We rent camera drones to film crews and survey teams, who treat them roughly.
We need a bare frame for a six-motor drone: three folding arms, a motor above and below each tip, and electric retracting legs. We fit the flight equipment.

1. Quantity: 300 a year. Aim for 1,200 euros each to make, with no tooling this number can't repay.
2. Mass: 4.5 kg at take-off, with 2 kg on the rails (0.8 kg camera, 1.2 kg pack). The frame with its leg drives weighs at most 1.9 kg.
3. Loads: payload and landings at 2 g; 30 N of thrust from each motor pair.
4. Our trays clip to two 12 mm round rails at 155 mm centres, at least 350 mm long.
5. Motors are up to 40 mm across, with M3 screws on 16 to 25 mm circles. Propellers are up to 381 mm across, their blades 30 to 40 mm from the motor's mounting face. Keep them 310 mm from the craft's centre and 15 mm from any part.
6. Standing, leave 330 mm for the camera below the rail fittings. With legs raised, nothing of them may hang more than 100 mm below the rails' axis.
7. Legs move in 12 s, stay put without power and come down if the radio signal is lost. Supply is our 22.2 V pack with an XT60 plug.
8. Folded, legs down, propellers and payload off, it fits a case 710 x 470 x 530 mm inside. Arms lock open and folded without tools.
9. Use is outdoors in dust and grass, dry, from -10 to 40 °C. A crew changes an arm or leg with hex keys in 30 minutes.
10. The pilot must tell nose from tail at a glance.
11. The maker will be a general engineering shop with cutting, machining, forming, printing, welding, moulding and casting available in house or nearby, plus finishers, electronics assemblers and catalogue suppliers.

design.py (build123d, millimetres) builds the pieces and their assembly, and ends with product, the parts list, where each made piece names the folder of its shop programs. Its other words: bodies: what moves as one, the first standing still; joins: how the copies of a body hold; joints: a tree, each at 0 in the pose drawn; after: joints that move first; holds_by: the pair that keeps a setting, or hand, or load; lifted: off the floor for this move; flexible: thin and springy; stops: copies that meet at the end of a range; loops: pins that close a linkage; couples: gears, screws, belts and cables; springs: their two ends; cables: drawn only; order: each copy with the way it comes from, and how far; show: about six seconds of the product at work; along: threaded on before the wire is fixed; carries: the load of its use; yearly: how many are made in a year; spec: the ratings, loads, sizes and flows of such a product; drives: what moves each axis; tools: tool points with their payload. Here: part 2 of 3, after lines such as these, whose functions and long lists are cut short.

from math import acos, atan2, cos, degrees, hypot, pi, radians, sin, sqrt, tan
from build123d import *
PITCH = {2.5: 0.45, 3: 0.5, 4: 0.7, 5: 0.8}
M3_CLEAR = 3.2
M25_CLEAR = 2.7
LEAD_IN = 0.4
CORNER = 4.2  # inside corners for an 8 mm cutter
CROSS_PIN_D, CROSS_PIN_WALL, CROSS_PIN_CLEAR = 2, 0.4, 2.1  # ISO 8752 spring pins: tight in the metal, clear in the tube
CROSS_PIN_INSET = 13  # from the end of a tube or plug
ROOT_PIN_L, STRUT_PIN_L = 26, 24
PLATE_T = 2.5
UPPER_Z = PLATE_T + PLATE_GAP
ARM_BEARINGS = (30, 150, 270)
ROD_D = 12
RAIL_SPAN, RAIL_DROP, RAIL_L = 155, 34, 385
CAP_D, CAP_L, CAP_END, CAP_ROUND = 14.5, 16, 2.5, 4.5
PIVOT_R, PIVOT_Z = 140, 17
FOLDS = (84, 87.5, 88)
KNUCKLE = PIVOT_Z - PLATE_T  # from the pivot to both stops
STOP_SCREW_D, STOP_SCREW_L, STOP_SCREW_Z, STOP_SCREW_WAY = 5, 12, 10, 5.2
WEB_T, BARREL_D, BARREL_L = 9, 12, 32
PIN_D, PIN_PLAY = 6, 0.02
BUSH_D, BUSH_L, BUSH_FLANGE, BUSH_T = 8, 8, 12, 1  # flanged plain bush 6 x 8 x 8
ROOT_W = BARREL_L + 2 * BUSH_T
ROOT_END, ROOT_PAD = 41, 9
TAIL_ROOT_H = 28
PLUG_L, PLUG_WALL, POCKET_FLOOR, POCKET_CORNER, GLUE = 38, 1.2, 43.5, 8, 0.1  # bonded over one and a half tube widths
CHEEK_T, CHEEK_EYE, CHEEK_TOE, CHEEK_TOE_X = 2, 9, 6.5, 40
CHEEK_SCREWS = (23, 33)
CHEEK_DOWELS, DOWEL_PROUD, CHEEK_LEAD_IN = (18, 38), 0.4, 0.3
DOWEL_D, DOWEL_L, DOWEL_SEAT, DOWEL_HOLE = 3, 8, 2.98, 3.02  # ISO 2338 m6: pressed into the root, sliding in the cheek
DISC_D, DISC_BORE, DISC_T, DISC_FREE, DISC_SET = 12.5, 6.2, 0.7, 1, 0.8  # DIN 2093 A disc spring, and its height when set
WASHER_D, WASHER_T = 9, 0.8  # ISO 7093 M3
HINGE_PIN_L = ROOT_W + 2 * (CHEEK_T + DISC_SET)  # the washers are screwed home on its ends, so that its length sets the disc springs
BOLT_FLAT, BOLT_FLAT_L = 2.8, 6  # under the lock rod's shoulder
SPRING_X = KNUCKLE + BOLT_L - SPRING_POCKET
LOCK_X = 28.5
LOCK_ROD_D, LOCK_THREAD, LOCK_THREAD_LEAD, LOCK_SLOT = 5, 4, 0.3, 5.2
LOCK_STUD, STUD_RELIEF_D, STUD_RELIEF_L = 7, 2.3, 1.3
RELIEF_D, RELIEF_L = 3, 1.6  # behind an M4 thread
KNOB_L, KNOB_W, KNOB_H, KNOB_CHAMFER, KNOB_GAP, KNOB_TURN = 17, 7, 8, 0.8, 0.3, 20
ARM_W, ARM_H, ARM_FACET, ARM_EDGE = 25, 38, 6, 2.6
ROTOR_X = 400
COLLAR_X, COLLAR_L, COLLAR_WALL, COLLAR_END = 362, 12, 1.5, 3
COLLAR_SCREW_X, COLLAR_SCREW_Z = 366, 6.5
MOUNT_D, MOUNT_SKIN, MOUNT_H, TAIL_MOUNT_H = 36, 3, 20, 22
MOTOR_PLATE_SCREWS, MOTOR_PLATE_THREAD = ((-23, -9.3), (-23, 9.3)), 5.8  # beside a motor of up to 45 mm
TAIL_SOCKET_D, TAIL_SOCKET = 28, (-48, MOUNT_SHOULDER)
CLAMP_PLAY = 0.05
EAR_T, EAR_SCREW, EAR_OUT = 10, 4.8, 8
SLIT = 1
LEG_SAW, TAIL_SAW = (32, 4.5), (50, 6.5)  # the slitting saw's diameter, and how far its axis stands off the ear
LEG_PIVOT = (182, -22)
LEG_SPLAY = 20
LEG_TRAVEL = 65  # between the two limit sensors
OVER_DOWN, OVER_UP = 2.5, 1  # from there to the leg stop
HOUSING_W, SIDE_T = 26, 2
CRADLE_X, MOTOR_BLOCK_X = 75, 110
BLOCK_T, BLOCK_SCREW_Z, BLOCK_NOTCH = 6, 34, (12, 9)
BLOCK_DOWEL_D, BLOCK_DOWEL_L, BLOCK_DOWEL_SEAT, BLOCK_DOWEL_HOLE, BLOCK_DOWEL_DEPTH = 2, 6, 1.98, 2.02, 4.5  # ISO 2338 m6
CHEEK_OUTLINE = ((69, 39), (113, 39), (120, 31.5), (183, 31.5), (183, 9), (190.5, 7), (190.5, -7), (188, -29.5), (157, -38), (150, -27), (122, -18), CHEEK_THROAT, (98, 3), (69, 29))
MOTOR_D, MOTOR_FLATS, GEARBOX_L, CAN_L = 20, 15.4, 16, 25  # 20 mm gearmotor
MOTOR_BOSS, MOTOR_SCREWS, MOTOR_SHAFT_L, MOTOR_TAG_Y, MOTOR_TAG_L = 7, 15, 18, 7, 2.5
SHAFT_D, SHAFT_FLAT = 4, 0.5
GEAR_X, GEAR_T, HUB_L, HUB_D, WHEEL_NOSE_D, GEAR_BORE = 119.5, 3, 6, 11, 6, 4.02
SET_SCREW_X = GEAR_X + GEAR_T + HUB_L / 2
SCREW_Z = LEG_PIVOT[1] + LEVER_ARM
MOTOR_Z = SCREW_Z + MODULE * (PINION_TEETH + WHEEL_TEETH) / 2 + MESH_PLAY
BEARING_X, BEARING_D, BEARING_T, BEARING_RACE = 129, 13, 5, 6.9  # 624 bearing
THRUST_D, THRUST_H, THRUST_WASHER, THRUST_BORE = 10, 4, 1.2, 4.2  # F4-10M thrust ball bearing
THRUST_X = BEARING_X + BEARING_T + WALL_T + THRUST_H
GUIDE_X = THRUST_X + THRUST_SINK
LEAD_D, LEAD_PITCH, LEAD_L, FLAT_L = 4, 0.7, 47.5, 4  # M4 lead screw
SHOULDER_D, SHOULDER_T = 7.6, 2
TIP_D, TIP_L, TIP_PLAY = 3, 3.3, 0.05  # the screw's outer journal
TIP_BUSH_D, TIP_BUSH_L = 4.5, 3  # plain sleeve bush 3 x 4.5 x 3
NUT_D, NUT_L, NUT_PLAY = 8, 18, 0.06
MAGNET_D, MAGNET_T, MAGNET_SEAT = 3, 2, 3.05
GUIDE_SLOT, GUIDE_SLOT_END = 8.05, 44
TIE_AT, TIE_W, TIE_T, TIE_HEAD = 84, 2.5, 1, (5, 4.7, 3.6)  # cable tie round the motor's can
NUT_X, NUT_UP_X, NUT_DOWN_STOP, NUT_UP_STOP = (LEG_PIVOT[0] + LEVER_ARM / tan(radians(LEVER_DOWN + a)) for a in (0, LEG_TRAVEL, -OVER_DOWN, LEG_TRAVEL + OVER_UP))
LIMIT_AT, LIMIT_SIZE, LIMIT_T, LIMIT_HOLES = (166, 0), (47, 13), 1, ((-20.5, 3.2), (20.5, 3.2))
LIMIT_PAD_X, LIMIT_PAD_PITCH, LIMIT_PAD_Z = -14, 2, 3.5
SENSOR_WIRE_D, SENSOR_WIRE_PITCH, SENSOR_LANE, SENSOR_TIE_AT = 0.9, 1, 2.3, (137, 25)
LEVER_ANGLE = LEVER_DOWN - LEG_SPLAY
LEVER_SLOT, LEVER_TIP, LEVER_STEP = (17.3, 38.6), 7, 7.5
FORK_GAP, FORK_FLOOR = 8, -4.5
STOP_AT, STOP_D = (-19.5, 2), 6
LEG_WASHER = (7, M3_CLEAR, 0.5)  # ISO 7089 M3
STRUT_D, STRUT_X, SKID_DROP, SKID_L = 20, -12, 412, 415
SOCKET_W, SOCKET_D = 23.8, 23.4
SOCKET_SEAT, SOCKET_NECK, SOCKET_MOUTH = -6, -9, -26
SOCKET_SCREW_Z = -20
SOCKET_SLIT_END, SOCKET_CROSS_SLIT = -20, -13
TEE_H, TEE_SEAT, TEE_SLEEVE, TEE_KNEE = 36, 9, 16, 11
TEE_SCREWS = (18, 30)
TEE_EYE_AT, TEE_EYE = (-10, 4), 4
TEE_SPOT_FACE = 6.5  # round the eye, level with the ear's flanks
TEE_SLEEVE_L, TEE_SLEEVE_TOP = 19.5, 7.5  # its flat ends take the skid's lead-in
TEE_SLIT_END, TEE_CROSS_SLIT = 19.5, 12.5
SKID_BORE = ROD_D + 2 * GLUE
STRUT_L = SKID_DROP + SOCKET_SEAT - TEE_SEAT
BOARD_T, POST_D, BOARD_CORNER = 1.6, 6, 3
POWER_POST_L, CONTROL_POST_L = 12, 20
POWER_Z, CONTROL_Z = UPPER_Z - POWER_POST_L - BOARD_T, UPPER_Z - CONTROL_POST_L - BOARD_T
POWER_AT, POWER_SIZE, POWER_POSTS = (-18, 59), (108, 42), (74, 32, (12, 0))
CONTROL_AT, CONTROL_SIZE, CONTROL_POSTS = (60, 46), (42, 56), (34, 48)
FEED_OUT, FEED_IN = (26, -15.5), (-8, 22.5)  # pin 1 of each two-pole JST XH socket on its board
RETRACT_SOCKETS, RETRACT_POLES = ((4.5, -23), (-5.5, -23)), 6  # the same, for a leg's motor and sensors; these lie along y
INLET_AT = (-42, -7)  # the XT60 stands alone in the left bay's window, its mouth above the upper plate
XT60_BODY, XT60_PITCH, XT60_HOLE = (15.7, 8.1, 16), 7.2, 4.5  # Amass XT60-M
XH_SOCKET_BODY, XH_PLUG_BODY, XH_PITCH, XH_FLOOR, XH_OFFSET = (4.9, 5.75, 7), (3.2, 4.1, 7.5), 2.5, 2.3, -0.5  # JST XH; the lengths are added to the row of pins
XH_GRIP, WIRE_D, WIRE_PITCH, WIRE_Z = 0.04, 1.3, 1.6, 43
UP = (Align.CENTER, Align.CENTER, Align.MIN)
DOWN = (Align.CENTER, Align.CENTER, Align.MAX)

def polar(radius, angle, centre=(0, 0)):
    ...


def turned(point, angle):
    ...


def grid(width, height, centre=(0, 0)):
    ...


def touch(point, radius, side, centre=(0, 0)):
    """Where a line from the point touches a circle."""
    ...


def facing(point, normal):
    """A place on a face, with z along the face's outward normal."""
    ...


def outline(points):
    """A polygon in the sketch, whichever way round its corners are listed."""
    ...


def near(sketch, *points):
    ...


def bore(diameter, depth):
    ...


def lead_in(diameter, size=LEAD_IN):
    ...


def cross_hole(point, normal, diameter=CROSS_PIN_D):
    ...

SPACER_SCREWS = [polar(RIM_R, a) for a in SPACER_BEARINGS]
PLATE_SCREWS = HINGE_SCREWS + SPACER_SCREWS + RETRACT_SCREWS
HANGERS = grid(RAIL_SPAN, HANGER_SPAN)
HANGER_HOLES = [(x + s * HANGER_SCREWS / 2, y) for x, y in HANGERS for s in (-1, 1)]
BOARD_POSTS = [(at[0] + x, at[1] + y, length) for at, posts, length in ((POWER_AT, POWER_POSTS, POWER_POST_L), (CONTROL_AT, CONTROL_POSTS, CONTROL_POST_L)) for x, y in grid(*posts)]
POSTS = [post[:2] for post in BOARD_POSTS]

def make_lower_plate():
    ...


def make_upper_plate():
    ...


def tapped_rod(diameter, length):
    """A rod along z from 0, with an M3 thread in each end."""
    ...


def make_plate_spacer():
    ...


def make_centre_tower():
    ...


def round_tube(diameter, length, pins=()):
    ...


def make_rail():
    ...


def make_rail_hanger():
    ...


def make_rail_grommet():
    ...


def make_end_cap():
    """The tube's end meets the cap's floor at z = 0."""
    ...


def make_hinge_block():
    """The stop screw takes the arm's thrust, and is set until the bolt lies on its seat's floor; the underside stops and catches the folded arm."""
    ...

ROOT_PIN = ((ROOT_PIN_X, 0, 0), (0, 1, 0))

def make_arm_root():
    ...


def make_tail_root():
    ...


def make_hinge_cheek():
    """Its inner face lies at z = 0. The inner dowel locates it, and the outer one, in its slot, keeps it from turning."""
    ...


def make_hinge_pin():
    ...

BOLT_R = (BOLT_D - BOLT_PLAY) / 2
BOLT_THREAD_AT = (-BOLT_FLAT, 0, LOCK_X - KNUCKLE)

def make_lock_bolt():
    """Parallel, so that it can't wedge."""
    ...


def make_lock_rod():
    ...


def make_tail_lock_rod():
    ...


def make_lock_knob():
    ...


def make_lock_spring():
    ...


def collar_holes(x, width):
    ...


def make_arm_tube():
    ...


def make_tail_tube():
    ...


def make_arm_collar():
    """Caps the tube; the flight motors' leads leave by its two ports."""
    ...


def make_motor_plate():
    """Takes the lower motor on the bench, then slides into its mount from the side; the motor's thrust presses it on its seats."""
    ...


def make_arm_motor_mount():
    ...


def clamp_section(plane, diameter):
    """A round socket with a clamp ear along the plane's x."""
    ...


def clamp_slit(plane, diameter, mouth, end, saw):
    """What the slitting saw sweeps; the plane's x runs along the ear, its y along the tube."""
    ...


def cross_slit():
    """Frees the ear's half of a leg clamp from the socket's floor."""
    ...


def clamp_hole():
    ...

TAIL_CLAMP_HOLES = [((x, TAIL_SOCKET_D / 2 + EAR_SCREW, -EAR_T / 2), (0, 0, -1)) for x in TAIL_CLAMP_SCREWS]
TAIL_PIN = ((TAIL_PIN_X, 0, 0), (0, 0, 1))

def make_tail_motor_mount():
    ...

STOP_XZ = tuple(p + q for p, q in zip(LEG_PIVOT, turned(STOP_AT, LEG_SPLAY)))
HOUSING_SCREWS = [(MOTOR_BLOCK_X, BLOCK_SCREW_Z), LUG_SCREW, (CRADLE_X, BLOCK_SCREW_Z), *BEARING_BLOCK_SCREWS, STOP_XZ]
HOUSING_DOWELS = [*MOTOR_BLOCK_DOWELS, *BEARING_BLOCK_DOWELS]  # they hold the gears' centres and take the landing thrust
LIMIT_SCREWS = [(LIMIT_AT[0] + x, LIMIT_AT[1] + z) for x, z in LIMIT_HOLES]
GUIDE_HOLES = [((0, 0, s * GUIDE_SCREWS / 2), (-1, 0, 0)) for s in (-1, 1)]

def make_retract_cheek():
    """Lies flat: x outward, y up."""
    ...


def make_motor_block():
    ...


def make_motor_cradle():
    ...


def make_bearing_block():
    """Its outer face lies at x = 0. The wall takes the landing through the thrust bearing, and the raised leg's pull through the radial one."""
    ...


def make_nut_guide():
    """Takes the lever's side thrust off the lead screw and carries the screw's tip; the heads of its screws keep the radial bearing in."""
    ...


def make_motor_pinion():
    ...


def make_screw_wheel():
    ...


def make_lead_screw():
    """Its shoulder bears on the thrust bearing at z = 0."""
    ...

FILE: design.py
def make_drive_nut():
    with BuildPart() as nut:
        Cylinder(NUT_D / 2 - NUT_PLAY / 2, NUT_L)
        chamfer(nut.edges().filter_by(GeomType.CIRCLE), LEAD_IN)
        with Locations(facing((0, 0, 0), (1, 0, 0))):
            Hole(LEAD_D / 2)
        with Locations((0, 0, NUT_L / 2)):
            bore(MAGNET_SEAT, MAGNET_T)
    return nut.part


def make_leg_pin():
    return tapped_rod(PIN_D - PIN_PLAY, HOUSING_W + 2 * SIDE_T)


def make_leg_stop():
    return tapped_rod(STOP_D, HOUSING_W)


# Legs

SOCKET_SLIT_PLANE, TEE_SLIT_PLANE = (Plane((x, 0, 0), (-1, 0, 0), (0, 1, 0)) for x in (STRUT_X, 0))
SOCKET_CLAMP_HOLES = [((STRUT_X - SOCKET_D / 2 - EAR_SCREW, EAR_T / 2, SOCKET_SCREW_Z), (0, 1, 0))]
TEE_CLAMP_HOLES = [((-SOCKET_D / 2 - EAR_SCREW, EAR_T / 2, z), (0, 1, 0)) for z in TEE_SCREWS]
SOCKET_PIN, TEE_PIN = (((x, 0, z), (0, 1, 0)) for x, z in ((STRUT_X, SOCKET_SEAT - CROSS_PIN_INSET), (0, TEE_SEAT + CROSS_PIN_INSET)))
STRUT_PINS = [((0, 0, z), (0, 1, 0)) for z in (CROSS_PIN_INSET, STRUT_L - CROSS_PIN_INSET)]  # they keep the skid parallel to the leg's pivot


def socket_side():
    """Only past a limit sensor does it meet the leg stop: with the shoulder going down, with the lever's inner flank going up."""
    tip, raised = polar(LEVER_SLOT[1], LEVER_ANGLE), turned(STOP_AT, -LEG_TRAVEL - OVER_UP)
    dx, dz = raised[0] - tip[0], raised[1] - tip[1]
    inner = degrees(atan2(dz, dx) - acos((LEVER_TIP + STOP_D / 2) / hypot(dx, dz)))
    shoulder, crest = turned(STOP_AT, OVER_DOWN)[1] - STOP_D / 2, polar(LEVER_TIP, inner, tip)
    notch = (crest[0] + (crest[1] - shoulder) * tan(radians(inner)), shoulder)
    ear, heel = STRUT_X - SOCKET_D / 2 - EAR_OUT, (STRUT_X + SOCKET_D / 2, SOCKET_MOUTH)
    with BuildSketch(Plane.XZ) as side:
        outline([heel, touch(heel, LEVER_TIP, 1, tip), crest, notch, (STRUT_X - SOCKET_D / 2, shoulder), (ear, SOCKET_NECK), (ear, SOCKET_MOUTH)])
        fillet(near(side, notch), CORNER)
        with Locations(tip):
            Circle(LEVER_TIP)
        with Locations(polar(sum(LEVER_SLOT) / 2, LEVER_ANGLE)):
            SlotCenterToCenter(LEVER_SLOT[1] - LEVER_SLOT[0], NUT_D, rotation=LEVER_ANGLE, mode=Mode.SUBTRACT)
    return side.sketch


def socket_section():
    return clamp_section(Plane((STRUT_X, 0, SOCKET_MOUTH), (-1, 0, 0), (0, 0, 1)), SOCKET_D)


def make_leg_socket():
    with BuildPart() as socket:
        extrude(socket_side(), amount=SOCKET_W / 2, both=True)
        split(bisect_by=Plane.XY.offset(SOCKET_NECK))
        extrude(socket_section(), amount=SOCKET_NECK - SOCKET_MOUTH, dir=(0, 0, 1))
        with Locations((0, 0, FORK_FLOOR)):
            Box(2 * LEVER_SLOT[1], FORK_GAP, 2 * LEVER_SLOT[1], align=UP, mode=Mode.SUBTRACT)
        with Locations(*[(0, s * SOCKET_W / 2, LEVER_STEP) for s in (-1, 1)]):
            Box(2 * LEVER_SLOT[1], SOCKET_W - NUT_L, LEVER_SLOT[1], align=UP, mode=Mode.SUBTRACT)
        with Locations(*[facing((0, s * SOCKET_W / 2, 0), (0, s, 0)) for s in (-1, 1)]):
            bore(BUSH_D, SOCKET_W / 2)
            lead_in(BUSH_D)
        with Locations(facing((STRUT_X, 0, SOCKET_MOUTH), (0, 0, -1))):
            bore(STRUT_D + CLAMP_PLAY, SOCKET_SEAT - SOCKET_MOUTH)
            lead_in(STRUT_D + CLAMP_PLAY)
        extrude(clamp_slit(SOCKET_SLIT_PLANE, SOCKET_D, SOCKET_MOUTH, SOCKET_SLIT_END, LEG_SAW), amount=SLIT / 2, both=True, mode=Mode.SUBTRACT)
        with Locations((STRUT_X, 0, SOCKET_CROSS_SLIT)):
            cross_slit()
        with Locations(*[facing(*hole) for hole in SOCKET_CLAMP_HOLES]):
            clamp_hole()
        cross_hole(*SOCKET_PIN)
    return socket.part


def tee_side():
    inner, outer = (-SOCKET_D / 2 - EAR_OUT, TEE_KNEE), (SOCKET_D / 2, TEE_KNEE)
    with BuildSketch(Plane.XZ) as side:
        outline([(inner[0], TEE_H), inner, touch(inner, TEE_SLEEVE / 2, 1), touch(outer, TEE_SLEEVE / 2, -1), outer, (outer[0], TEE_H)])
        Circle(TEE_SLEEVE / 2)
    return side.sketch


def tee_section():
    return clamp_section(Plane((0, 0, TEE_H), (-1, 0, 0), (0, 0, 1)), SOCKET_D)


def make_skid_tee():
    with BuildPart() as tee:
        extrude(tee_section(), amount=TEE_H + TEE_SLEEVE, dir=(0, 0, -1))
        extrude(tee_side(), amount=SOCKET_D, both=True, mode=Mode.INTERSECT)
        for s in (-1, 1):
            with Locations((0, s * (TEE_SLEEVE_L + SOCKET_D) / 2, TEE_SLEEVE_TOP)):
                Box(SOCKET_D, SOCKET_D, TEE_H, align=DOWN, mode=Mode.SUBTRACT)
            with Locations(facing((0, s * TEE_SLEEVE_L / 2, 0), (0, s, 0))):
                bore(SKID_BORE, TEE_SLEEVE_L)
                lead_in(SKID_BORE, 0.3)
            with Locations(facing((TEE_EYE_AT[0], s * SOCKET_D / 2, TEE_EYE_AT[1]), (0, s, 0))):
                bore(TEE_SPOT_FACE, (SOCKET_D - EAR_T) / 2)
        cross_hole((TEE_EYE_AT[0], 0, TEE_EYE_AT[1]), (0, 1, 0), TEE_EYE)
        cross_hole(*TEE_PIN)
        with Locations((0, 0, TEE_H)):
            bore(STRUT_D + CLAMP_PLAY, TEE_H - TEE_SEAT)
            lead_in(STRUT_D + CLAMP_PLAY)
        extrude(clamp_slit(TEE_SLIT_PLANE, SOCKET_D, TEE_H, TEE_SLIT_END, LEG_SAW), amount=SLIT / 2, both=True, mode=Mode.SUBTRACT)
        with Locations((0, 0, TEE_CROSS_SLIT)):
            cross_slit()
        with Locations(*[facing(*hole) for hole in TEE_CLAMP_HOLES]):
            clamp_hole()
    return tee.part


def make_strut():
    return round_tube(STRUT_D, STRUT_L, STRUT_PINS)


def make_skid():
    return round_tube(ROD_D, SKID_L)


# Boards

def bare_board(size, holes, hole=M3_CLEAR, thickness=BOARD_T):
    with BuildPart() as board:
        with BuildSketch():
            RectangleRounded(*size, BOARD_CORNER)
        extrude(amount=thickness)
        with Locations(*holes):
            Hole(hole / 2)
    return board.part


def make_power_board():
    with BuildPart() as board:
        add(bare_board(POWER_SIZE, grid(*POWER_POSTS)))
        with Locations(INLET_AT), GridLocations(XT60_PITCH, 0, 2, 1):
            Hole(XT60_HOLE / 2)
    return board.part


def make_retract_board():
    return bare_board(CONTROL_SIZE, grid(*CONTROL_POSTS))


def make_limit_board():
    return bare_board(LIMIT_SIZE, LIMIT_HOLES, M25_CLEAR, LIMIT_T)


# Bought parts

def shank(size, length):
    Cylinder(size / 2, length - 0.3, align=DOWN)
    with Locations((0, 0, 0.3 - length)):
        Cone(size / 2 - 0.3, size / 2, 0.3, align=DOWN)


def key_socket(top, flats, depth):
    with BuildSketch(Plane.XY.offset(top)) as socket:
        RegularPolygon(flats / 2, 6, major_radius=False)
    extrude(socket.sketch, amount=-depth, mode=Mode.SUBTRACT)


def make_button_screw(size, length):
    head, height, key = {2.5: (4.7, 1.4, 1.5), 3: (5.7, 1.65, 2)}[size]  # ISO 7380
    with BuildPart() as screw:
        with BuildSketch(Plane.XZ):
            with BuildLine():
                Polyline((size / 2 - 0.2, height), (0, height), (0, 0), (head / 2, 0), (head / 2, 0.25))
                RadiusArc((head / 2, 0.25), (size / 2 - 0.2, height), -size)
            make_face()
        revolve(axis=Axis.Z)
        shank(size, length)
        key_socket(height, key, 0.6 * height)
    return screw.part


def make_cap_screw(length):
    with BuildPart() as screw:  # ISO 4762 M3
        Cylinder(2.75, 3, align=UP)
        chamfer(screw.edges().sort_by(Axis.Z)[-1], 0.25)
        shank(3, length)
        key_socket(3, 2.5, 1.6)
    return screw.part


def make_set_screw(size, length):
    key, point = {3: (1.5, 0.3), 5: (2.5, 0.6)}[size]  # ISO 4026
    with BuildPart() as screw:
        Cylinder(size / 2, length, align=DOWN)
        chamfer(screw.edges().sort_by(Axis.Z)[0], point)
        key_socket(0, key, size / 2)
    return screw.part


def make_thin_nut():
    with BuildPart() as nut:  # ISO 4035 M2.5
        with BuildSketch():
            RegularPolygon(2.5, 6, major_radius=False)
            Circle(1.25, mode=Mode.SUBTRACT)
        extrude(amount=1.25)
    return nut.part


def make_dowel(diameter, length):
    with BuildPart() as dowel:
        Cylinder(diameter / 2, length, align=UP)
        chamfer(dowel.edges().filter_by(GeomType.CIRCLE), diameter / 10)
    return dowel.part


def make_spring_pin(length):
    with BuildPart() as pin:
        Cylinder(CROSS_PIN_D / 2, length)
        chamfer(pin.edges().filter_by(GeomType.CIRCLE), CROSS_PIN_WALL / 2)
        Hole(CROSS_PIN_D / 2 - CROSS_PIN_WALL)
        Box(0.24, CROSS_PIN_D, length, align=(Align.CENTER, Align.MAX, Align.CENTER), mode=Mode.SUBTRACT)
    return pin.part


def make_thrust_race(shaft_side):
    if not shaft_side:
        return ring(THRUST_D, THRUST_BORE, THRUST_WASHER)
    with BuildPart() as race:
        with Locations((0, 0, THRUST_H)):
            Cylinder(THRUST_D / 2 - 0.1, THRUST_WASHER, align=DOWN)
            Cylinder(THRUST_D / 2 - 0.7, THRUST_H - THRUST_WASHER, align=DOWN)
        Hole(SHAFT_D / 2)
    return race.part


def make_disc_spring():
    with BuildPart() as spring:
        with BuildSketch(Plane.XZ):
            outline([(DISC_D / 2, 0), (DISC_D / 2, DISC_T), (DISC_BORE / 2, DISC_FREE), (DISC_BORE / 2, DISC_FREE - DISC_T)])
        revolve(axis=Axis.Z)
    return spring.part


def make_cable_tie():
    """Drawn round the motor's can and the two leads on its upper flat."""
    with BuildPart() as tie:
        with BuildSketch(Plane.YZ):
            for grow, mode in ((TIE_T, Mode.ADD), (0, Mode.SUBTRACT)):
                with BuildSketch(mode=mode):
                    Circle(MOTOR_D / 2 + grow)
                    with Locations((0, WIRE_D / 2)):
                        Rectangle(2 * MOTOR_D, MOTOR_FLATS + WIRE_D + 2 * grow, mode=Mode.INTERSECT)
        extrude(amount=TIE_W / 2, both=True)
        with Locations((0, 0, -MOTOR_FLATS / 2)):
            Box(TIE_HEAD[1], TIE_HEAD[0], TIE_HEAD[2], align=DOWN)
    return tie.part


def make_sensor_tie():
    """Through a hole in the cheek and over its upper edge, round the four sensor leads; the cheek's inner face lies at y = 0."""
    height = CHEEK_OUTLINE[2][1] - SENSOR_TIE_AT[1] - TIE_T / 2
    with BuildPart() as tie:
        with BuildSketch(Plane.YZ):
            with Locations(((SIDE_T - SENSOR_WIRE_D) / 2, (height + TIE_T) / 2)):
                RectangleRounded(SIDE_T + SENSOR_WIRE_D + 2 * TIE_T, height + 2 * TIE_T, TIE_T)
                Rectangle(SIDE_T + SENSOR_WIRE_D, height, mode=Mode.SUBTRACT)
        extrude(amount=TIE_W / 2, both=True)
        with Locations(facing((0, -SENSOR_WIRE_D, (height + TIE_T) / 2), (0, -1, 0))):
            Box(*TIE_HEAD, align=UP)
            with Locations((0, 0, TIE_T / 2)):
                Box(2 * TIE_T, TIE_W + 0.6, TIE_HEAD[2], align=UP, mode=Mode.SUBTRACT)
            Box(TIE_T, TIE_W, TIE_HEAD[2], align=UP)
    return tie.part


def ring(outside, inside, length):
    with BuildPart() as part:
        Cylinder(outside / 2, length, align=UP)
        Hole(inside / 2)
    return part.part


def make_bush():
    with BuildPart() as bush:
        Cylinder(BUSH_D / 2, BUSH_L - BUSH_T, align=DOWN)
        chamfer(bush.edges().sort_by(Axis.Z)[0], LEAD_IN)
        Cylinder(BUSH_FLANGE / 2, BUSH_T, align=UP)
        Hole(PIN_D / 2 + 0.01)
    return bush.part


def make_inlet():
    """XT60: two pins in a shroud that is keyed by its bevelled end."""
    length, width, height = XT60_BODY
    with BuildPart() as inlet:
        with BuildSketch() as shroud:
            Rectangle(length, width)
            chamfer(shroud.vertices().group_by(Axis.X)[-1], 2.6)
        extrude(amount=height)
        with BuildSketch(Plane.XY.offset(height)):
            add(shroud.sketch)
            offset(amount=-0.8, kind=Kind.INTERSECTION)
        extrude(amount=-height / 2, mode=Mode.SUBTRACT)
        with GridLocations(XT60_PITCH, 0, 2, 1):
            Cylinder(1.75, height - 1, align=UP)
            Cylinder(XT60_HOLE / 2 - 0.1, BOARD_T + 1, align=DOWN)
    return inlet.part


def xh_body(body, poles, grip=0.0):
    return body[0] + (poles - 1) * XH_PITCH + grip, body[1] + grip, body[2]


def make_lead_socket(poles):
    with BuildPart() as socket:
        Box(*xh_body(XH_SOCKET_BODY, poles), align=UP)
        with Locations((0, 0, XH_FLOOR)):
            Box(*xh_body(XH_PLUG_BODY, poles), align=UP, mode=Mode.SUBTRACT)
    return socket.part


def make_lead_plug(poles):
    with BuildPart() as plug:
        Box(*xh_body(XH_PLUG_BODY, poles, XH_GRIP), align=UP)
        chamfer(plug.edges().group_by(Axis.Z)[0], 0.3)
    return plug.part


def make_gearmotor():
    with BuildPart() as motor:
        Cylinder(MOTOR_D / 2, GEARBOX_L, align=DOWN)
        Cylinder(MOTOR_BOSS / 2, 0.6, align=UP)
        with BuildSketch(Plane.XY.offset(-GEARBOX_L)):
            Circle(MOTOR_D / 2)
            Rectangle(MOTOR_FLATS, MOTOR_D + 1, mode=Mode.INTERSECT)
        extrude(amount=-CAN_L)
        with Locations((0, 0, -GEARBOX_L - CAN_L)):
            Cylinder(3, 1.5, align=DOWN)
            with GridLocations(0, 2 * MOTOR_TAG_Y, 1, 2):
                Box(2, 0.4, MOTOR_TAG_L, align=DOWN)
        with Locations((0, 0, 1)):
            bore(SHAFT_D + 0.04, 7)
        with GridLocations(0, MOTOR_SCREWS, 1, 2):
            bore(2.5, 4)
    return motor.part


def make_motor_shaft():
    with BuildPart() as shaft:
        with Locations((0, 0, MOTOR_SHAFT_L)):
            Cylinder(SHAFT_D / 2, MOTOR_SHAFT_L + 6, align=DOWN)
        with Locations((0, SHAFT_D / 2, 3)):
            Box(SHAFT_D, 2 * SHAFT_FLAT, MOTOR_SHAFT_L, align=UP, mode=Mode.SUBTRACT)
    return shaft.part


# Places

SKID_XZ = tuple(p + q for p, q in zip(LEG_PIVOT, turned((STRUT_X, -SKID_DROP), LEG_SPLAY)))
LEAN = atan2((SKID_L - RAIL_L) / 2, -SKID_XZ[1] - RAIL_DROP)
STAND_Z = (RAIL_L / 2 + CAP_END - CAP_ROUND) * cos(LEAN) - (RAIL_DROP - CAP_D / 2 + CAP_ROUND) * sin(LEAN) + CAP_ROUND
FRAME = Location(Plane((0, 0, STAND_Z), (-1, 0, 0), (0, cos(LEAN), -sin(LEAN))))
HINGES = [FRAME * Rot(Z=bearing) * Pos(PIVOT_R, 0, PIVOT_Z) for bearing in ARM_BEARINGS]
ARMS = [hinge * Rot(Y=fold) for hinge, fold in zip(HINGES, FOLDS)]
FRONT_ARMS, TAIL_ARM = ARMS[:2], ARMS[2]
ROOT_HEIGHTS = (ARM_H, ARM_H, TAIL_ROOT_H)
RETRACTS = [FRAME * Rot(Z=bearing) for bearing in (0, 180)]
LEGS = [retract * Pos(LEG_PIVOT[0], 0, LEG_PIVOT[1]) * Rot(Y=-LEG_SPLAY) for retract in RETRACTS]
TEES = [leg * Pos(STRUT_X, 0, -SKID_DROP) for leg in LEGS]
RAILS = [FRAME * Pos(s * RAIL_SPAN / 2, 0, -RAIL_DROP) for s in (-1, 1)]
FEED_PINS = [Pos(*POWER_AT, POWER_Z + BOARD_T) * Pos(*FEED_OUT), Pos(*CONTROL_AT, CONTROL_Z + BOARD_T) * Pos(*FEED_IN)]
RETRACT_PINS = [Pos(*CONTROL_AT, CONTROL_Z + BOARD_T) * Pos(*socket) * Rot(Z=90) for socket in RETRACT_SOCKETS]
FEED_PLACES, RETRACT_PLACES = ([FRAME * pin * Pos((poles - 1) * XH_PITCH / 2, XH_OFFSET) for pin in pins] for pins, poles in ((FEED_PINS, 2), (RETRACT_PINS, RETRACT_POLES)))
MOUNTS = [(arm * Pos(ROTOR_X, 0, 0), height) for arm, height in zip(ARMS, (MOUNT_H, MOUNT_H, TAIL_MOUNT_H))]
ALONG_X, ALONG_Y = Rot(Y=90), Rot(X=-90)
FLIP = Rot(X=180)


def on_x(frame, x, z=0.0):
    return frame * Pos(x, 0, z) * ALONG_X


def both_sides(frame, y, x=0.0, z=0.0):
    return [frame * facing((x, s * y, z), (0, s, 0)) for s in (-1, 1)]


def spot(frame, *point):
    return [round(v, 4) for v in (frame * Pos(*point)).position]


def way(frame, *direction):
    return [round(v, 6) for v in (frame * Pos(*direction)).position - frame.position]


def some(name, group, each=1):
    """The names of one arm's or leg's copies of a piece."""
    return [f"{name}-{group * each + k + 1}" for k in range(each)]


def made(folder, material, finish, **more):
    return {"folder": folder, "material": material, "finish": finish, **more}


def thread(size, start, end, male=False):
    return {"male": male, "d": size, "pitch": PITCH[size], "from": list(start), "to": list(end)}


def rod_threads(root_height):
    end = root_height / 2 + KNOB_GAP
    studs = [thread(3, (0, 0, s * (end + LOCK_STUD)), (0, 0, s * (end + STUD_RELIEF_L)), True) for s in (-1, 1)]
    return [*studs, thread(LOCK_THREAD, (0, 0, -end), (0, 0, BOLT_FLAT - RELIEF_L), True)]


def put(names, frame=None, direction=None, travel=15):
    step = {"put": [names] if isinstance(names, str) else names}
    return {**step, "from": way(frame, *direction), "travel": travel} if frame else step


def put_pair(names, frame, travel=15):
    """Copies listed left, right, left, right go in from their own sides."""
    return [put(names[k::2], frame, (0, s, 0), travel) for k, s in enumerate((-1, 1))]


def arm_pieces(k):
    """Root, lock rod and tube of an arm."""
    return [f"Arm root-{k + 1}", f"Lock rod-{k + 1}", f"Arm tube-{k + 1}"] if k < 2 else ["Tail root-1", "Tail lock rod-1", "Tail tube-1"]


def arm_tip(k):
    plate = [("Arm motor plate-1", "Arm motor plate-2", "Tail motor plate-1")[k], *some("Motor plate screw", k, 2)]
    if k < 2:
        return [*some("Arm collar", k), *some("Arm motor mount", k), *some("Collar screw", k, 4), *plate]
    return ["Tail motor mount-1", "Tail mount pin-1", *some("Tail clamp screw", 0, 2), *plate]


def arm_steps(k):
    """The knuckle goes onto the lock bolt and takes its pin before the cheeks close on both."""
    arm, (root_copy, rod, tube), tip, knobs = ARMS[k], arm_pieces(k), arm_tip(k), some("Lock knob", k, 2)
    steps = [put(root_copy), put(some("Lock spring", k), arm, (-1, 0, 0), 40), put(some("Lock bolt", k), arm, (-1, 0, 0), 30), put(f"@rod {k + 1}", arm, (0, 0, 1), 55),
             put(knobs[0], arm, (0, 0, -1)), put(tube, arm, (1, 0, 0), PLUG_L + 10), put(some("Root pin", k), arm, (0, 1, 0), 30), put(tip[0], arm, (1, 0, 0), 25)]
    if k < 2:
        steps += [put(tip[1], arm, (1, 0, 0), 25), put(tip[2:4], arm, (0, -1, 0)), put(tip[4:6], arm, (0, 1, 0))]
    else:
        steps += [put(tip[1], arm, (0, 0, -1), 35), put(tip[2:4], arm, (0, 0, -1))]
    steps += [put(tip[-3], arm, (0, -1, 0), 40), put(tip[-2:], arm, (0, 0, -1)), *put_pair(some("Cheek dowel", k, 4), arm),
              put(f"@knuckle {k + 1}", arm, (-1, 0, 0), 30), put(some("Hinge pin", k), arm, (0, 1, 0), 45), *put_pair(some("Hinge cheek", k, 2), arm), *put_pair(some("Cheek screw", k, 4), arm),
              *[step for name in ("Hinge spring", "Hinge washer", "Hinge pin screw") for step in put_pair(some(name, k, 2), arm)]]
    knuckle = [put(some("Hinge block", k)), *put_pair(some("Hinge bush", k, 2), arm), put(some("Stop screw", k), HINGES[k], (-1, 0, 0), 55)]
    return [{"group": f"rod {k + 1}", "steps": [put(rod), put(knobs[1], arm, (0, 0, 1))]}, {"group": f"knuckle {k + 1}", "steps": knuckle}, {"group": f"arm {k + 1}", "steps": steps}]


def retract_steps(k):
    unit, leg, n = RETRACTS[k], LEGS[k], k + 1
    cheeks, screws, dowels, pins, caps = some("Retract cheek", k, 2), some("Housing screw", k, 12), some("Housing dowel", k, 8), some("Strut pin", k, 2), some("Skid cap", k, 2)
    return [
        {"group": f"motor {n}", "steps": [
            put(some("Motor block", k)), put(some("Gearmotor", k) + some("Gearmotor shaft", k), unit, (-1, 0, 0), 35), put(some("Motor screw", k, 2), unit, (1, 0, 0), 20),
            put(some("Motor pinion", k), unit, (1, 0, 0)), put(some("Pinion set screw", k), unit, (0, 1, 0)), {**put(some("Lead tie", k)), "in_place": "tied"}]},
        {"group": f"socket {n}", "steps": [put(some("Leg socket", k)), *put_pair(some("Leg bush", k, 2), unit)]},
        {"group": f"nut {n}", "steps": [put(some("Drive nut", k)), put(some("Nut magnet", k), unit, (0, 1, 0))]},
        {"group": f"guide {n}", "steps": [put(some("Nut guide", k)), put(some("Tip bush", k), unit, (1, 0, 0))]},
        {"group": f"spindle {n}", "steps": [
            put(some("Bearing block", k)), put(some("Bearing inner ring", k) + some("Bearing outer ring", k), unit, (-1, 0, 0)),
            put(some("Thrust bearing housing washer", k) + some("Thrust bearing shaft washer", k), unit, (1, 0, 0)), put(some("Lead screw", k), unit, (1, 0, 0), 30)]},
        {"group": f"lever {n}", "steps": [
            put(f"@socket {n}"), put(f"@nut {n}", unit, (0, 1, 0), 30), put(f"@spindle {n}", unit, (-1, 0, 0), 45), put(f"@guide {n}", unit, (1, 0, 0), 55),
            put(some("Guide screw", k, 2), unit, (-1, 0, 0), 20), put(some("Screw wheel", k), unit, (-1, 0, 0)), put(some("Wheel set screw", k), unit, (0, 1, 0))]},
        {"group": f"limits {n}", "steps": [
            put(cheeks[1]), put(some("Limit board", k), unit, (0, -1, 0)), put(some("Limit board screw", k, 2), unit, (0, 1, 0)), put(some("Limit board nut", k, 2), unit, (0, -1, 0)),
            {**put(some("Sensor tie", k)), "in_place": "tied"}]},
        {"group": f"retract {n}", "steps": [
            put(cheeks[0]), put(f"@motor {n}", unit, (0, 1, 0), 30), put(dowels[0:4:2], unit, (0, -1, 0)), put(screws[0:4:2], unit, (0, -1, 0)),
            put(some("Motor cradle", k), unit, (-1, 0, 0), 20), put(screws[4], unit, (0, -1, 0)),
            put(f"@lever {n}", unit, (0, 0, -1), 70), put(dowels[4::2], unit, (0, -1, 0)), put(screws[6:10:2], unit, (0, -1, 0)),
            put(some("Leg stop", k), unit, (0, 1, 0), 30), put(screws[10], unit, (0, -1, 0)),
            put(dowels[1::2], unit, (0, 1, 0)), put(f"@limits {n}", unit, (0, 1, 0)), put(screws[1::2], unit, (0, 1, 0)), put(some("Leg pin", k), unit, (0, 1, 0), 35),
            *put_pair(some("Leg washer", k, 2), unit), *put_pair(some("Leg pin screw", k, 2), unit),
            put(some("Strut", k), leg, (0, 0, -1), 30), put(pins[0], leg, (0, 1, 0), 30), put(some("Socket clamp screw", k), leg, (0, 1, 0)),
            put(some("Skid tee", k), leg, (0, 0, -1), 35), put(pins[1], leg, (0, 1, 0), 30), put(some("Tee clamp screw", k, 2), leg, (0, 1, 0)),
            put(some("Skid", k), leg, (0, 1, 0), SKID_L / 2 + 20), *put_pair(caps, leg, 20)]}]


def plug_top(pin, pole):
    return (pin * Pos(pole * XH_PITCH, 0, XH_FLOOR + XH_PLUG_BODY[2])).position


def wire(diameter, colour, points):
    return {"d": diameter, "finish": f"{colour} plastic", "through": [["frame", spot(FRAME, *point), way(FRAME, *Vector(heading).normalized())] for point, heading in points]}


def feed_wire(pole):
    """Turns over in the plug window and runs under the upper plate."""
    start, end = (plug_top(pin, pole) for pin in FEED_PINS)
    lane = -pole * WIRE_PITCH
    return wire(WIRE_D, ("red", "black")[pole], [(start, (0, 0, 1)), (start + Vector(5, 2 + lane, 5.5), (1, 0.5, 0)), ((26, 53 + lane, WIRE_Z + 1), (1, 0.5, -0.2)),
                                                 (end + Vector(-5.5, -4 + lane, 6), (1, 1, 0)), (end, (0, 0, -1))])


def retract_lead(k, pole, lane, onward):
    """From the retract board's plug through the cradle's notch; the onward points lie in the retract."""
    start, side = plug_top(RETRACT_PINS[k], pole), (1, -1)[k]
    run = [(start, (0, 0, 1)), ((start.X + lane - SENSOR_LANE, start.Y - 6, WIRE_Z), (0, -1, 0))]
    if k == 0:
        run += [((62 + lane, 10, WIRE_Z), (0, -1, 0))]
    else:
        run += [((42, 11 - lane, WIRE_Z), (-1, 0, 0)), ((0, 24 - lane, WIRE_Z), (-1, 0, 0))]
    return run + [[(side * x, side * y, z) for x, y, z in pair] for pair in [((CRADLE_X - 4, lane, WIRE_Z), (1, 0, 0)), *onward]]


def motor_wire(k, pole):
    """Back under the tie and through the cradle's bore, and round to its tag."""
    hand = (-1, 1)[pole]
    lane, flat, tag_x = hand * WIRE_PITCH / 2, MOTOR_Z + (MOTOR_FLATS + WIRE_D) / 2, MOTOR_BLOCK_X - GEARBOX_L - CAN_L - MOTOR_TAG_L
    loop = [((TIE_AT, lane, WIRE_Z), (1, 0, 0)), ((TIE_AT + 8, lane, (WIRE_Z + flat) / 2), (0, 0, -1)), ((TIE_AT + 2, lane, flat), (-1, 0, 0)), ((tag_x, lane, flat), (-1, 0, 0)),
            ((tag_x - 5.5, (lane + hand * MOTOR_TAG_Y) / 2, (flat + MOTOR_Z) / 2), (0, hand * MOTOR_TAG_Y - lane, MOTOR_Z - flat)), ((tag_x, hand * MOTOR_TAG_Y, MOTOR_Z), (1, 0, 0))]
    return wire(WIRE_D, ("red", "black")[pole], retract_lead(k, pole, lane, loop))

def sensor_wire(k, core):
    """Through the motor block's notch, over the gears, under the tie and down to its pad on the limit board."""
    lane, y = SENSOR_LANE + core * SENSOR_WIRE_PITCH, HOUSING_W / 2 - SENSOR_WIRE_D / 2
    x, z = LIMIT_AT[0] + LIMIT_PAD_X + core * LIMIT_PAD_PITCH, SENSOR_TIE_AT[1] + 2 + core * SENSOR_WIRE_PITCH
    run = [((MOTOR_BLOCK_X + 4, lane, WIRE_Z), (1, 0, 0)), *[((SENSOR_TIE_AT[0] + s * 3, y, z), (1, 0, 0)) for s in (-1, 1)],
           *[((x, y - LIMIT_T, LIMIT_PAD_Z + above), (0, 0, -1)) for above in (8, 0)]]
    return wire(SENSOR_WIRE_D, ("red", "black", "grey", "brown")[core], retract_lead(k, 2 + core, lane, run))


if __name__ == "__main__":
    m3x8, m3x6, m3x16, m3x10 = make_button_screw(3, 8), make_button_screw(3, 6), make_button_screw(3, 16), make_cap_screw(10)
    m25x5, m25x6, m25x8, thin_nut = make_button_screw(2.5, 5), make_button_screw(2.5, 6), make_button_screw(2.5, 8), make_thin_nut()
    set_m3x4, stop_screw, washer, small_washer = make_set_screw(3, 4), make_set_screw(STOP_SCREW_D, STOP_SCREW_L), ring(WASHER_D, M3_CLEAR, WASHER_T), ring(*LEG_WASHER)
    bush, disc_spring, tie, sensor_tie, magnet = make_bush(), make_disc_spring(), make_cable_tie(), make_sensor_tie(), make_dowel(MAGNET_D, MAGNET_T)
    dowel, block_dowel, root_pin, strut_pin = make_dowel(DOWEL_D, DOWEL_L), make_dowel(BLOCK_DOWEL_D, BLOCK_DOWEL_L), make_spring_pin(ROOT_PIN_L), make_spring_pin(STRUT_PIN_L)
    inner_ring, outer_ring = ring(BEARING_RACE, SHAFT_D, BEARING_T), ring(BEARING_D, BEARING_RACE + 0.5, BEARING_T)
    housing_washer, shaft_washer, power_post, control_post = make_thrust_race(False), make_thrust_race(True), ring(POST_D, 3, POWER_POST_L), ring(POST_D, 3, CONTROL_POST_L)
    gearmotor, motor_shaft, limit_board, motor_plate, tip_bush = make_gearmotor(), make_motor_shaft(), make_limit_board(), make_motor_plate(), ring(TIP_BUSH_D, TIP_D, TIP_BUSH_L)
    lead_socket, lead_plug, retract_socket, retract_plug = make_lead_socket(2), make_lead_plug(2), make_lead_socket(RETRACT_POLES), make_lead_plug(RETRACT_POLES)
    spacer, hanger, grommet, rail, cap = make_plate_spacer(), make_rail_hanger(), make_rail_grommet(), make_rail(), make_end_cap()
    hinge_block, hinge_cheek, hinge_pin = make_hinge_block(), make_hinge_cheek(), make_hinge_pin()
    bolt, spring, lock_rod_part, knob = make_lock_bolt(), make_lock_spring(), make_lock_rod(), make_lock_knob()
    arm_root, arm_tube, collar, arm_mount = make_arm_root(), make_arm_tube(), make_arm_collar(), make_arm_motor_mount()
    retract_cheek, motor_block, cradle, bearing_block = make_retract_cheek(), make_motor_block(), make_motor_cradle(), make_bearing_block()
    pinion, wheel, lead_screw, drive_nut, nut_guide = make_motor_pinion(), make_screw_wheel(), make_lead_screw(), make_drive_nut(), make_nut_guide()
    leg_pin, leg_stop, leg_socket, strut, tee, skid = make_leg_pin(), make_leg_stop(), make_leg_socket(), make_strut(), make_skid_tee(), make_skid()
    cheek_face, housing_face, shaft_flat = ROOT_W / 2 + CHEEK_T, HOUSING_W / 2 + SIDE_T, SHAFT_D / 2 - SHAFT_FLAT

    assembly = Compound(children=[
        FRAME * make_lower_plate(),  # Lower plate-1
        FRAME * Pos(0, 0, UPPER_Z) * make_upper_plate(),  # Upper plate-1
        FRAME * make_centre_tower(),  # Centre tower-1
        *[FRAME * Pos(x, y, PLATE_T) * spacer for x, y in SPACER_SCREWS],  # Plate spacer
        *[FRAME * Pos(x, y, 0) * FLIP * m3x8 for x, y in PLATE_SCREWS],  # Lower plate screw
        *[FRAME * Pos(x, y, UPPER_Z + PLATE_T) * m3x8 for x, y in PLATE_SCREWS],  # Upper plate screw
        *[FRAME * Pos(x, y, 0) * hanger for x, y in HANGERS],  # Rail hanger
        *[FRAME * Pos(x, y, PLATE_T) * m3x8 for x, y in HANGER_HOLES],  # Hanger screw
        *[FRAME * Pos(x, y, -RAIL_DROP) * ALONG_Y * grommet for x, y in HANGERS],  # Rail grommet
        *[place * Pos(0, -RAIL_L / 2, 0) * ALONG_Y * rail for place in RAILS],  # Rail
        *[end * cap for place in RAILS for end in both_sides(place, RAIL_L / 2)],  # Rail cap
        FRAME * Pos(*POWER_AT, POWER_Z) * make_power_board(),  # Power board-1
        FRAME * Pos(*CONTROL_AT, CONTROL_Z) * make_retract_board(),  # Retract board-1
        FRAME * Pos(*POWER_AT, POWER_Z + BOARD_T) * Pos(*INLET_AT) * make_inlet(),  # Battery socket-1
        *[place * lead_socket for place in FEED_PLACES],  # Lead socket
        *[place * Pos(0, 0, XH_FLOOR) * lead_plug for place in FEED_PLACES],  # Lead plug
        *[place * retract_socket for place in RETRACT_PLACES],  # Retract socket
        *[place * Pos(0, 0, XH_FLOOR) * retract_plug for place in RETRACT_PLACES],  # Retract plug
        *[FRAME * Pos(x, y, UPPER_Z - length) * power_post for x, y, length in BOARD_POSTS[:4]],  # Power board post
        *[FRAME * Pos(x, y, UPPER_Z - length) * control_post for x, y, length in BOARD_POSTS[4:]],  # Board post
        *[FRAME * Pos(x, y, UPPER_Z + PLATE_T) * m3x8 for x, y in POSTS],  # Post screw
        *[FRAME * Pos(x, y, UPPER_Z - length - BOARD_T) * FLIP * m3x6 for x, y, length in BOARD_POSTS],  # Board screw
        *[hinge * hinge_block for hinge in HINGES],  # Hinge block
        *[side * bush for hinge in HINGES for side in both_sides(hinge, BARREL_L / 2)],  # Hinge bush
        *[on_x(hinge, KNUCKLE - STOP_SCREW_L, STOP_SCREW_Z) * FLIP * stop_screw for hinge in HINGES],  # Stop screw
        *[arm * Rot(X=flip) * Pos(0, ROOT_W / 2, 0) * ALONG_Y * hinge_cheek for arm in ARMS for flip in (180, 0)],  # Hinge cheek
        *[side * m3x8 for arm in ARMS for x in CHEEK_SCREWS for side in both_sides(arm, cheek_face, x)],  # Cheek screw
        *[side * dowel for arm in ARMS for x in CHEEK_DOWELS for side in both_sides(arm, cheek_face + DOWEL_PROUD - DOWEL_L, x)],  # Cheek dowel
        *[arm * Pos(0, -HINGE_PIN_L / 2, 0) * ALONG_Y * hinge_pin for arm in ARMS],  # Hinge pin
        *[side * disc_spring for arm in ARMS for side in both_sides(arm, cheek_face)],  # Hinge spring
        *[side * washer for arm in ARMS for side in both_sides(arm, cheek_face + DISC_SET)],  # Hinge washer
        *[side * m3x6 for arm in ARMS for side in both_sides(arm, cheek_face + DISC_SET + WASHER_T)],  # Hinge pin screw
        *[arm * arm_root for arm in FRONT_ARMS],  # Arm root
        TAIL_ARM * make_tail_root(),  # Tail root-1
        *[on_x(arm, KNUCKLE) * bolt for arm in ARMS],  # Lock bolt
        *[on_x(arm, SPRING_X) * spring for arm in ARMS],  # Lock spring
        *[arm * Pos(LOCK_X, 0, 0) * lock_rod_part for arm in FRONT_ARMS],  # Lock rod
        TAIL_ARM * Pos(LOCK_X, 0, 0) * make_tail_lock_rod(),  # Tail lock rod-1
        *[arm * Pos(LOCK_X, 0, 0) * Rot(Z=KNOB_TURN) * Rot(X=flip) * Pos(0, 0, h / 2 + KNOB_GAP) * knob for arm, h in zip(ARMS, ROOT_HEIGHTS) for flip in (180, 0)],  # Lock knob
        *[arm * Pos(ROOT_END, 0, 0) * arm_tube for arm in FRONT_ARMS],  # Arm tube
        *[arm * facing(*ROOT_PIN) * root_pin for arm in ARMS],  # Root pin
        *[arm * Pos(COLLAR_X, 0, 0) * collar for arm in FRONT_ARMS],  # Arm collar
        *[arm * Pos(ROTOR_X, 0, 0) * arm_mount for arm in FRONT_ARMS],  # Arm motor mount
        *[arm * facing(*hole) * m25x6 for arm in FRONT_ARMS for hole in collar_holes(COLLAR_SCREW_X, ARM_W + 2 * COLLAR_WALL)],  # Collar screw
        on_x(TAIL_ARM, ROOT_END) * make_tail_tube(),  # Tail tube-1
        TAIL_ARM * Pos(ROTOR_X, 0, 0) * make_tail_motor_mount(),  # Tail motor mount-1
        *[TAIL_ARM * Pos(ROTOR_X, 0, 0) * facing(*hole) * m3x10 for hole in TAIL_CLAMP_HOLES],  # Tail clamp screw
        TAIL_ARM * Pos(ROTOR_X, 0, 0) * facing(*TAIL_PIN) * make_spring_pin(TAIL_SOCKET_D),  # Tail mount pin-1
        *[mount * Pos(0, 0, MOUNT_SKIN - height / 2) * FLIP * motor_plate for mount, height in MOUNTS[:2]],  # Arm motor plate
        MOUNTS[2][0] * Pos(0, 0, MOUNT_SKIN - TAIL_MOUNT_H / 2) * FLIP * motor_plate,  # Tail motor plate-1
        *[mount * Pos(x, y, -height / 2) * FLIP * m25x8 for mount, height in MOUNTS for x, y in MOTOR_PLATE_SCREWS],  # Motor plate screw
        *[unit * Pos(0, y, 0) * Rot(X=90) * retract_cheek for unit in RETRACTS for y in (-HOUSING_W / 2, housing_face)],  # Retract cheek
        *[side * m3x8 for unit in RETRACTS for x, z in HOUSING_SCREWS for side in both_sides(unit, housing_face, x, z)],  # Housing screw
        *[side * block_dowel for unit in RETRACTS for x, z in HOUSING_DOWELS for side in both_sides(unit, housing_face + DOWEL_PROUD - BLOCK_DOWEL_L, x, z)],  # Housing dowel
        *[unit * Pos(LIMIT_AT[0], HOUSING_W / 2, LIMIT_AT[1]) * Rot(X=90) * limit_board for unit in RETRACTS],  # Limit board
        *[unit * Pos(x, housing_face, z) * ALONG_Y * m25x5 for unit in RETRACTS for x, z in LIMIT_SCREWS],  # Limit board screw
        *[unit * Pos(x, HOUSING_W / 2 - LIMIT_T, z) * Rot(X=90) * thin_nut for unit in RETRACTS for x, z in LIMIT_SCREWS],  # Limit board nut
        *[unit * Pos(SENSOR_TIE_AT[0], HOUSING_W / 2, SENSOR_TIE_AT[1]) * sensor_tie for unit in RETRACTS],  # Sensor tie
        *[unit * Pos(MOTOR_BLOCK_X, 0, 0) * motor_block for unit in RETRACTS],  # Motor block
        *[unit * Pos(CRADLE_X, 0, 0) * cradle for unit in RETRACTS],  # Motor cradle
        *[on_x(unit, MOTOR_BLOCK_X, MOTOR_Z) * gearmotor for unit in RETRACTS],  # Gearmotor
        *[on_x(unit, MOTOR_BLOCK_X, MOTOR_Z) * motor_shaft for unit in RETRACTS],  # Gearmotor shaft
        *[on_x(unit, MOTOR_BLOCK_X + BLOCK_T / 2, MOTOR_Z) * Pos(0, s * MOTOR_SCREWS / 2, 0) * m25x6 for unit in RETRACTS for s in (-1, 1)],  # Motor screw
        *[unit * Pos(TIE_AT, 0, MOTOR_Z) * tie for unit in RETRACTS],  # Lead tie
        *[on_x(unit, GEAR_X, MOTOR_Z) * pinion for unit in RETRACTS],  # Motor pinion
        *[unit * Pos(SET_SCREW_X, shaft_flat + 4, MOTOR_Z) * ALONG_Y * set_m3x4 for unit in RETRACTS],  # Pinion set screw
        *[on_x(unit, GEAR_X, SCREW_Z) * wheel for unit in RETRACTS],  # Screw wheel
        *[unit * Pos(SET_SCREW_X, shaft_flat + 4, SCREW_Z) * ALONG_Y * set_m3x4 for unit in RETRACTS],  # Wheel set screw
        *[unit * Pos(GUIDE_X, 0, SCREW_Z) * bearing_block for unit in RETRACTS],  # Bearing block
        *[on_x(unit, BEARING_X, SCREW_Z) * inner_ring for unit in RETRACTS],  # Bearing inner ring
        *[on_x(unit, BEARING_X, SCREW_Z) * outer_ring for unit in RETRACTS],  # Bearing outer ring
        *[on_x(unit, THRUST_X - THRUST_H, SCREW_Z) * housing_washer for unit in RETRACTS],  # Thrust bearing housing washer
        *[on_x(unit, THRUST_X - THRUST_H, SCREW_Z) * shaft_washer for unit in RETRACTS],  # Thrust bearing shaft washer
        *[unit * Pos(GUIDE_X, 0, SCREW_Z) * nut_guide for unit in RETRACTS],  # Nut guide
        *[on_x(unit, GUIDE_X + GUIDE_SLOT_END + GUIDE_SLOT / 2, SCREW_Z) * tip_bush for unit in RETRACTS],  # Tip bush
        *[unit * Pos(BEARING_X, 0, SCREW_Z) * facing(*hole) * m3x16 for unit in RETRACTS for hole in GUIDE_HOLES],  # Guide screw
        *[on_x(unit, THRUST_X, SCREW_Z) * lead_screw for unit in RETRACTS],  # Lead screw
        *[unit * Pos(NUT_X, 0, SCREW_Z) * ALONG_Y * drive_nut for unit in RETRACTS],  # Drive nut
        *[unit * Pos(NUT_X, NUT_L / 2 - MAGNET_T, SCREW_Z) * ALONG_Y * magnet for unit in RETRACTS],  # Nut magnet
        *[unit * Pos(STOP_XZ[0], -HOUSING_W / 2, STOP_XZ[1]) * ALONG_Y * leg_stop for unit in RETRACTS],  # Leg stop
        *[leg * Pos(0, -housing_face, 0) * ALONG_Y * leg_pin for leg in LEGS],  # Leg pin
        *[side * small_washer for leg in LEGS for side in both_sides(leg, housing_face)],  # Leg washer
        *[side * m3x6 for leg in LEGS for side in both_sides(leg, housing_face + LEG_WASHER[2])],  # Leg pin screw
        *[leg * leg_socket for leg in LEGS],  # Leg socket
        *[side * bush for leg in LEGS for side in both_sides(leg, SOCKET_W / 2)],  # Leg bush
        *[leg * facing(*hole) * m3x10 for leg in LEGS for hole in SOCKET_CLAMP_HOLES],  # Socket clamp screw
        *[place * Pos(0, 0, TEE_SEAT) * strut for place in TEES],  # Strut
        *[place * tee for place in TEES],  # Skid tee
        *[place * strut_pin for leg, foot in zip(LEGS, TEES) for place in (leg * facing(*SOCKET_PIN), foot * facing(*TEE_PIN))],  # Strut pin
        *[place * facing(*hole) * m3x10 for place in TEES for hole in TEE_CLAMP_HOLES],  # Tee clamp screw
        *[place * Pos(0, -SKID_L / 2, 0) * ALONG_Y * skid for place in TEES],  # Skid
        *[end * cap for place in TEES for end in both_sides(place, SKID_L / 2)],  # Skid cap
    ])

ALUMINIUM, HARD_ALUMINIUM, STAINLESS, HARD_STAINLESS = "aluminium 6061-T6", "aluminium 7075-T6", "stainless steel 303", "stainless steel 420"
CARBON_PLATE = "3K twill carbon in epoxy, 0/90 throughout, matt, E 60 GPa, 600 MPa"
CARBON_TUBE = "carbon in epoxy, roll-wrapped on a mandrel, 70 % of the fibre lengthwise under a 3K skin, matt, E 85 GPa, 550 MPa"
SILVER, RED, CARBON, DARK = "plain aluminium", "#c0222c anodised", "#2a2828 plastic", "#45454a anodised"
GEARMOTOR = "spur gear motor 20 x 41 mm, 12 V, 25:1, 570 rpm, 0.045 N m"
BUSH = {"bought": "flanged plain bush 6 x 8 x 8, flange 12, plastic", "material": "filled pa6 with solid lubricant", "finish": "dark grey plastic", "grams": 0.35}
THRUST_BEARING = {"bought": "miniature thrust ball bearing F4-10M, 4 x 10 x 4, C0 1.1 kN", "material": "bearing steel 100Cr6", "finish": "ground steel"}
PAYLOAD_KG = 2  # on the rails: a 0.8 kg camera and a 1.2 kg pack
PAYLOAD_NEWTONS = 2 * 10 * PAYLOAD_KG  # at 2 g
ARM_NAMES, LEG_NAMES = ("left", "right", "tail"), ("left", "right")

product = {
    "name": "Folding Y6 coaxial multirotor airframe with retracting legs",
    "yearly": 300,
    "pieces": {
        "Lower plate": made("lower_plate", CARBON_PLATE, CARBON),
        "Upper plate": made("upper_plate", CARBON_PLATE, CARBON),
        "Centre tower": made("centre_tower", ALUMINIUM, RED),
        "Plate spacer": made("plate_spacer", ALUMINIUM, RED),
        "Rail hanger": made("rail_hanger", ALUMINIUM, SILVER),
        "Rail grommet": made("rail_grommet", "silicone", "grey rubber"),
        "Rail": made("rail", CARBON_TUBE, CARBON),
        "Rail cap": made("end_cap", "rubber EPDM", "black rubber"),
        "Skid cap": made("end_cap", "rubber EPDM", "black rubber"),
        "Power board": made("power_board", "FR4", "black plastic"),
        "Retract board": made("retract_board", "FR4", "black plastic"),
        "Limit board": made("limit_board", "FR4", "black plastic"),
        "Hinge block": made("hinge_block", HARD_ALUMINIUM, SILVER),
        "Hinge cheek": made("hinge_cheek", HARD_ALUMINIUM, DARK),
        "Hinge pin": made("hinge_pin", HARD_STAINLESS, "stainless steel"),
        "Arm root": made("arm_root", ALUMINIUM, SILVER),
        "Tail root": made("tail_root", ALUMINIUM, SILVER),
        "Lock bolt": made("lock_bolt", HARD_STAINLESS, "stainless steel", threads=[thread(LOCK_THREAD, BOLT_THREAD_AT, (BOLT_R, *BOLT_THREAD_AT[1:]))]),
        "Lock spring": made("lock_spring", "stainless steel 304", "stainless steel"),
        "Lock rod": made("lock_rod", STAINLESS, "stainless steel", threads=rod_threads(ARM_H)),
        "Tail lock rod": made("tail_lock_rod", STAINLESS, "stainless steel", threads=rod_threads(TAIL_ROOT_H)),
        "Lock knob": made("lock_knob", ALUMINIUM, RED, threads=[thread(3, (0, 0, 0), (0, 0, KNOB_H))]),
        "Arm tube": made("arm_tube", CARBON_TUBE, CARBON),
        "Tail tube": made("tail_tube", CARBON_TUBE, CARBON),
        "Arm collar": made("arm_collar", ALUMINIUM, SILVER),
        "Arm motor mount": made("arm_motor_mount", ALUMINIUM, RED),
        "Tail motor mount": made("tail_motor_mount", ALUMINIUM, SILVER),
        "Arm motor plate": made("motor_plate", ALUMINIUM, RED),
        "Tail motor plate": made("motor_plate", ALUMINIUM, SILVER),
        "Retract cheek": made("retract_cheek", CARBON_PLATE, CARBON),
        "Motor block": made("motor_block", ALUMINIUM, SILVER),
        "Motor cradle": made("motor_cradle", ALUMINIUM, SILVER),
        "Bearing block": made("bearing_block", ALUMINIUM, SILVER),
        "Motor pinion": made("motor_pinion", HARD_ALUMINIUM, DARK),
        "Screw wheel": made("screw_wheel", HARD_ALUMINIUM, DARK),
        "Lead screw": made("lead_screw", HARD_STAINLESS, "stainless steel", threads=[thread(LEAD_D, (0, 0, LEAD_L), (0, 0, SHOULDER_T + RELIEF_L), True)]),
        "Drive nut": made("drive_nut", "phosphor bronze", "bronze", threads=[thread(LEAD_D, (-NUT_D / 2, 0, 0), (NUT_D / 2, 0, 0))]),
        "Nut guide": made("nut_guide", HARD_ALUMINIUM, SILVER),
        "Leg stop": made("leg_stop", HARD_ALUMINIUM, SILVER),
        "Leg pin": made("leg_pin", HARD_STAINLESS, "stainless steel"),
        "Leg socket": made("leg_socket", HARD_ALUMINIUM, SILVER),
        "Strut": made("strut", CARBON_TUBE, CARBON),
        "Skid tee": made("skid_tee", ALUMINIUM, SILVER),
        "Skid": made("skid", CARBON_TUBE, CARBON),
        # Every screw, set screw, lock rod and knob goes in with medium threadlocker; gears, thrust bearings, lead screws, nuts and bolts are greased.
        **{name: {"bought": "ISO7380 M3x8", "finish": "stainless steel"} for name in ("Lower plate screw", "Upper plate screw", "Hanger screw", "Housing screw", "Post screw")},
        **{name: {"bought": "ISO7380 M3x6", "finish": "stainless steel"} for name in ("Board screw", "Leg pin screw")},
        "Guide screw": {"bought": "ISO7380 M3x16", "finish": "stainless steel"},
        "Cheek screw": {"bought": "ISO7380 M3x8", "finish": "blackened steel"},
        "Hinge pin screw": {"bought": "ISO7380 M3x6", "finish": "blackened steel"},
        **{name: {"bought": "ISO7380 M2.5x6", "finish": "stainless steel"} for name in ("Collar screw", "Motor screw")},
        **{name: {"bought": "ISO4762 M3x10", "finish": "stainless steel"} for name in ("Tail clamp screw", "Socket clamp screw", "Tee clamp screw")},
        "Motor plate screw": {"bought": "ISO7380 M2.5x8", "finish": "stainless steel"},
        "Limit board screw": {"bought": "ISO7380 M2.5x5", "finish": "stainless steel"},
        "Limit board nut": {"bought": "ISO4035 M2.5", "finish": "stainless steel"},
        **{name: {"bought": "ISO4026 M3x4"} for name in ("Pinion set screw", "Wheel set screw")},
        "Stop screw": {"bought": "ISO4026 M5x12"},
        "Cheek dowel": {"bought": "ISO2338 3x8"},
        "Housing dowel": {"bought": "ISO2338 2x6"},
        **{name: {"bought": f"slotted spring pin ISO 8752 2 x {length}, heavy duty, stainless", "material": "stainless spring steel 301", "finish": "stainless steel", "grams": grams, "flexible": True}
           for name, length, grams in (("Root pin", ROOT_PIN_L, 0.39), ("Tail mount pin", TAIL_SOCKET_D, 0.42), ("Strut pin", STRUT_PIN_L, 0.36))},
        "Nut magnet": {"bought": "MAGNET 3x2"},  # south pole outward
        "Hinge spring": {"bought": "disc spring DIN 2093 A, 12.5 x 6.2 x 0.7, 660 N", "material": "spring steel 51CrV4", "finish": "phosphated, dark grey", "grams": 0.51, "flexible": True},
        "Hinge washer": {"bought": "large or penny washer ISO7093 M3, 9 x 0.8, zinc steel", "material": "mild steel", "finish": "zinc steel", "grams": 0.35},
        "Leg washer": {"bought": "ISO7089 M3", "finish": "stainless steel"},
        **{name: {"bought": "cable tie 2.5 x 100, nylon, 80 N", "material": "pa66", "finish": "black plastic", "grams": 0.3, "flexible": True} for name in ("Lead tie", "Sensor tie")},
        "Thrust bearing housing washer": {**THRUST_BEARING, "grams": 0.6},
        "Thrust bearing shaft washer": {**THRUST_BEARING, "grams": 0.9},
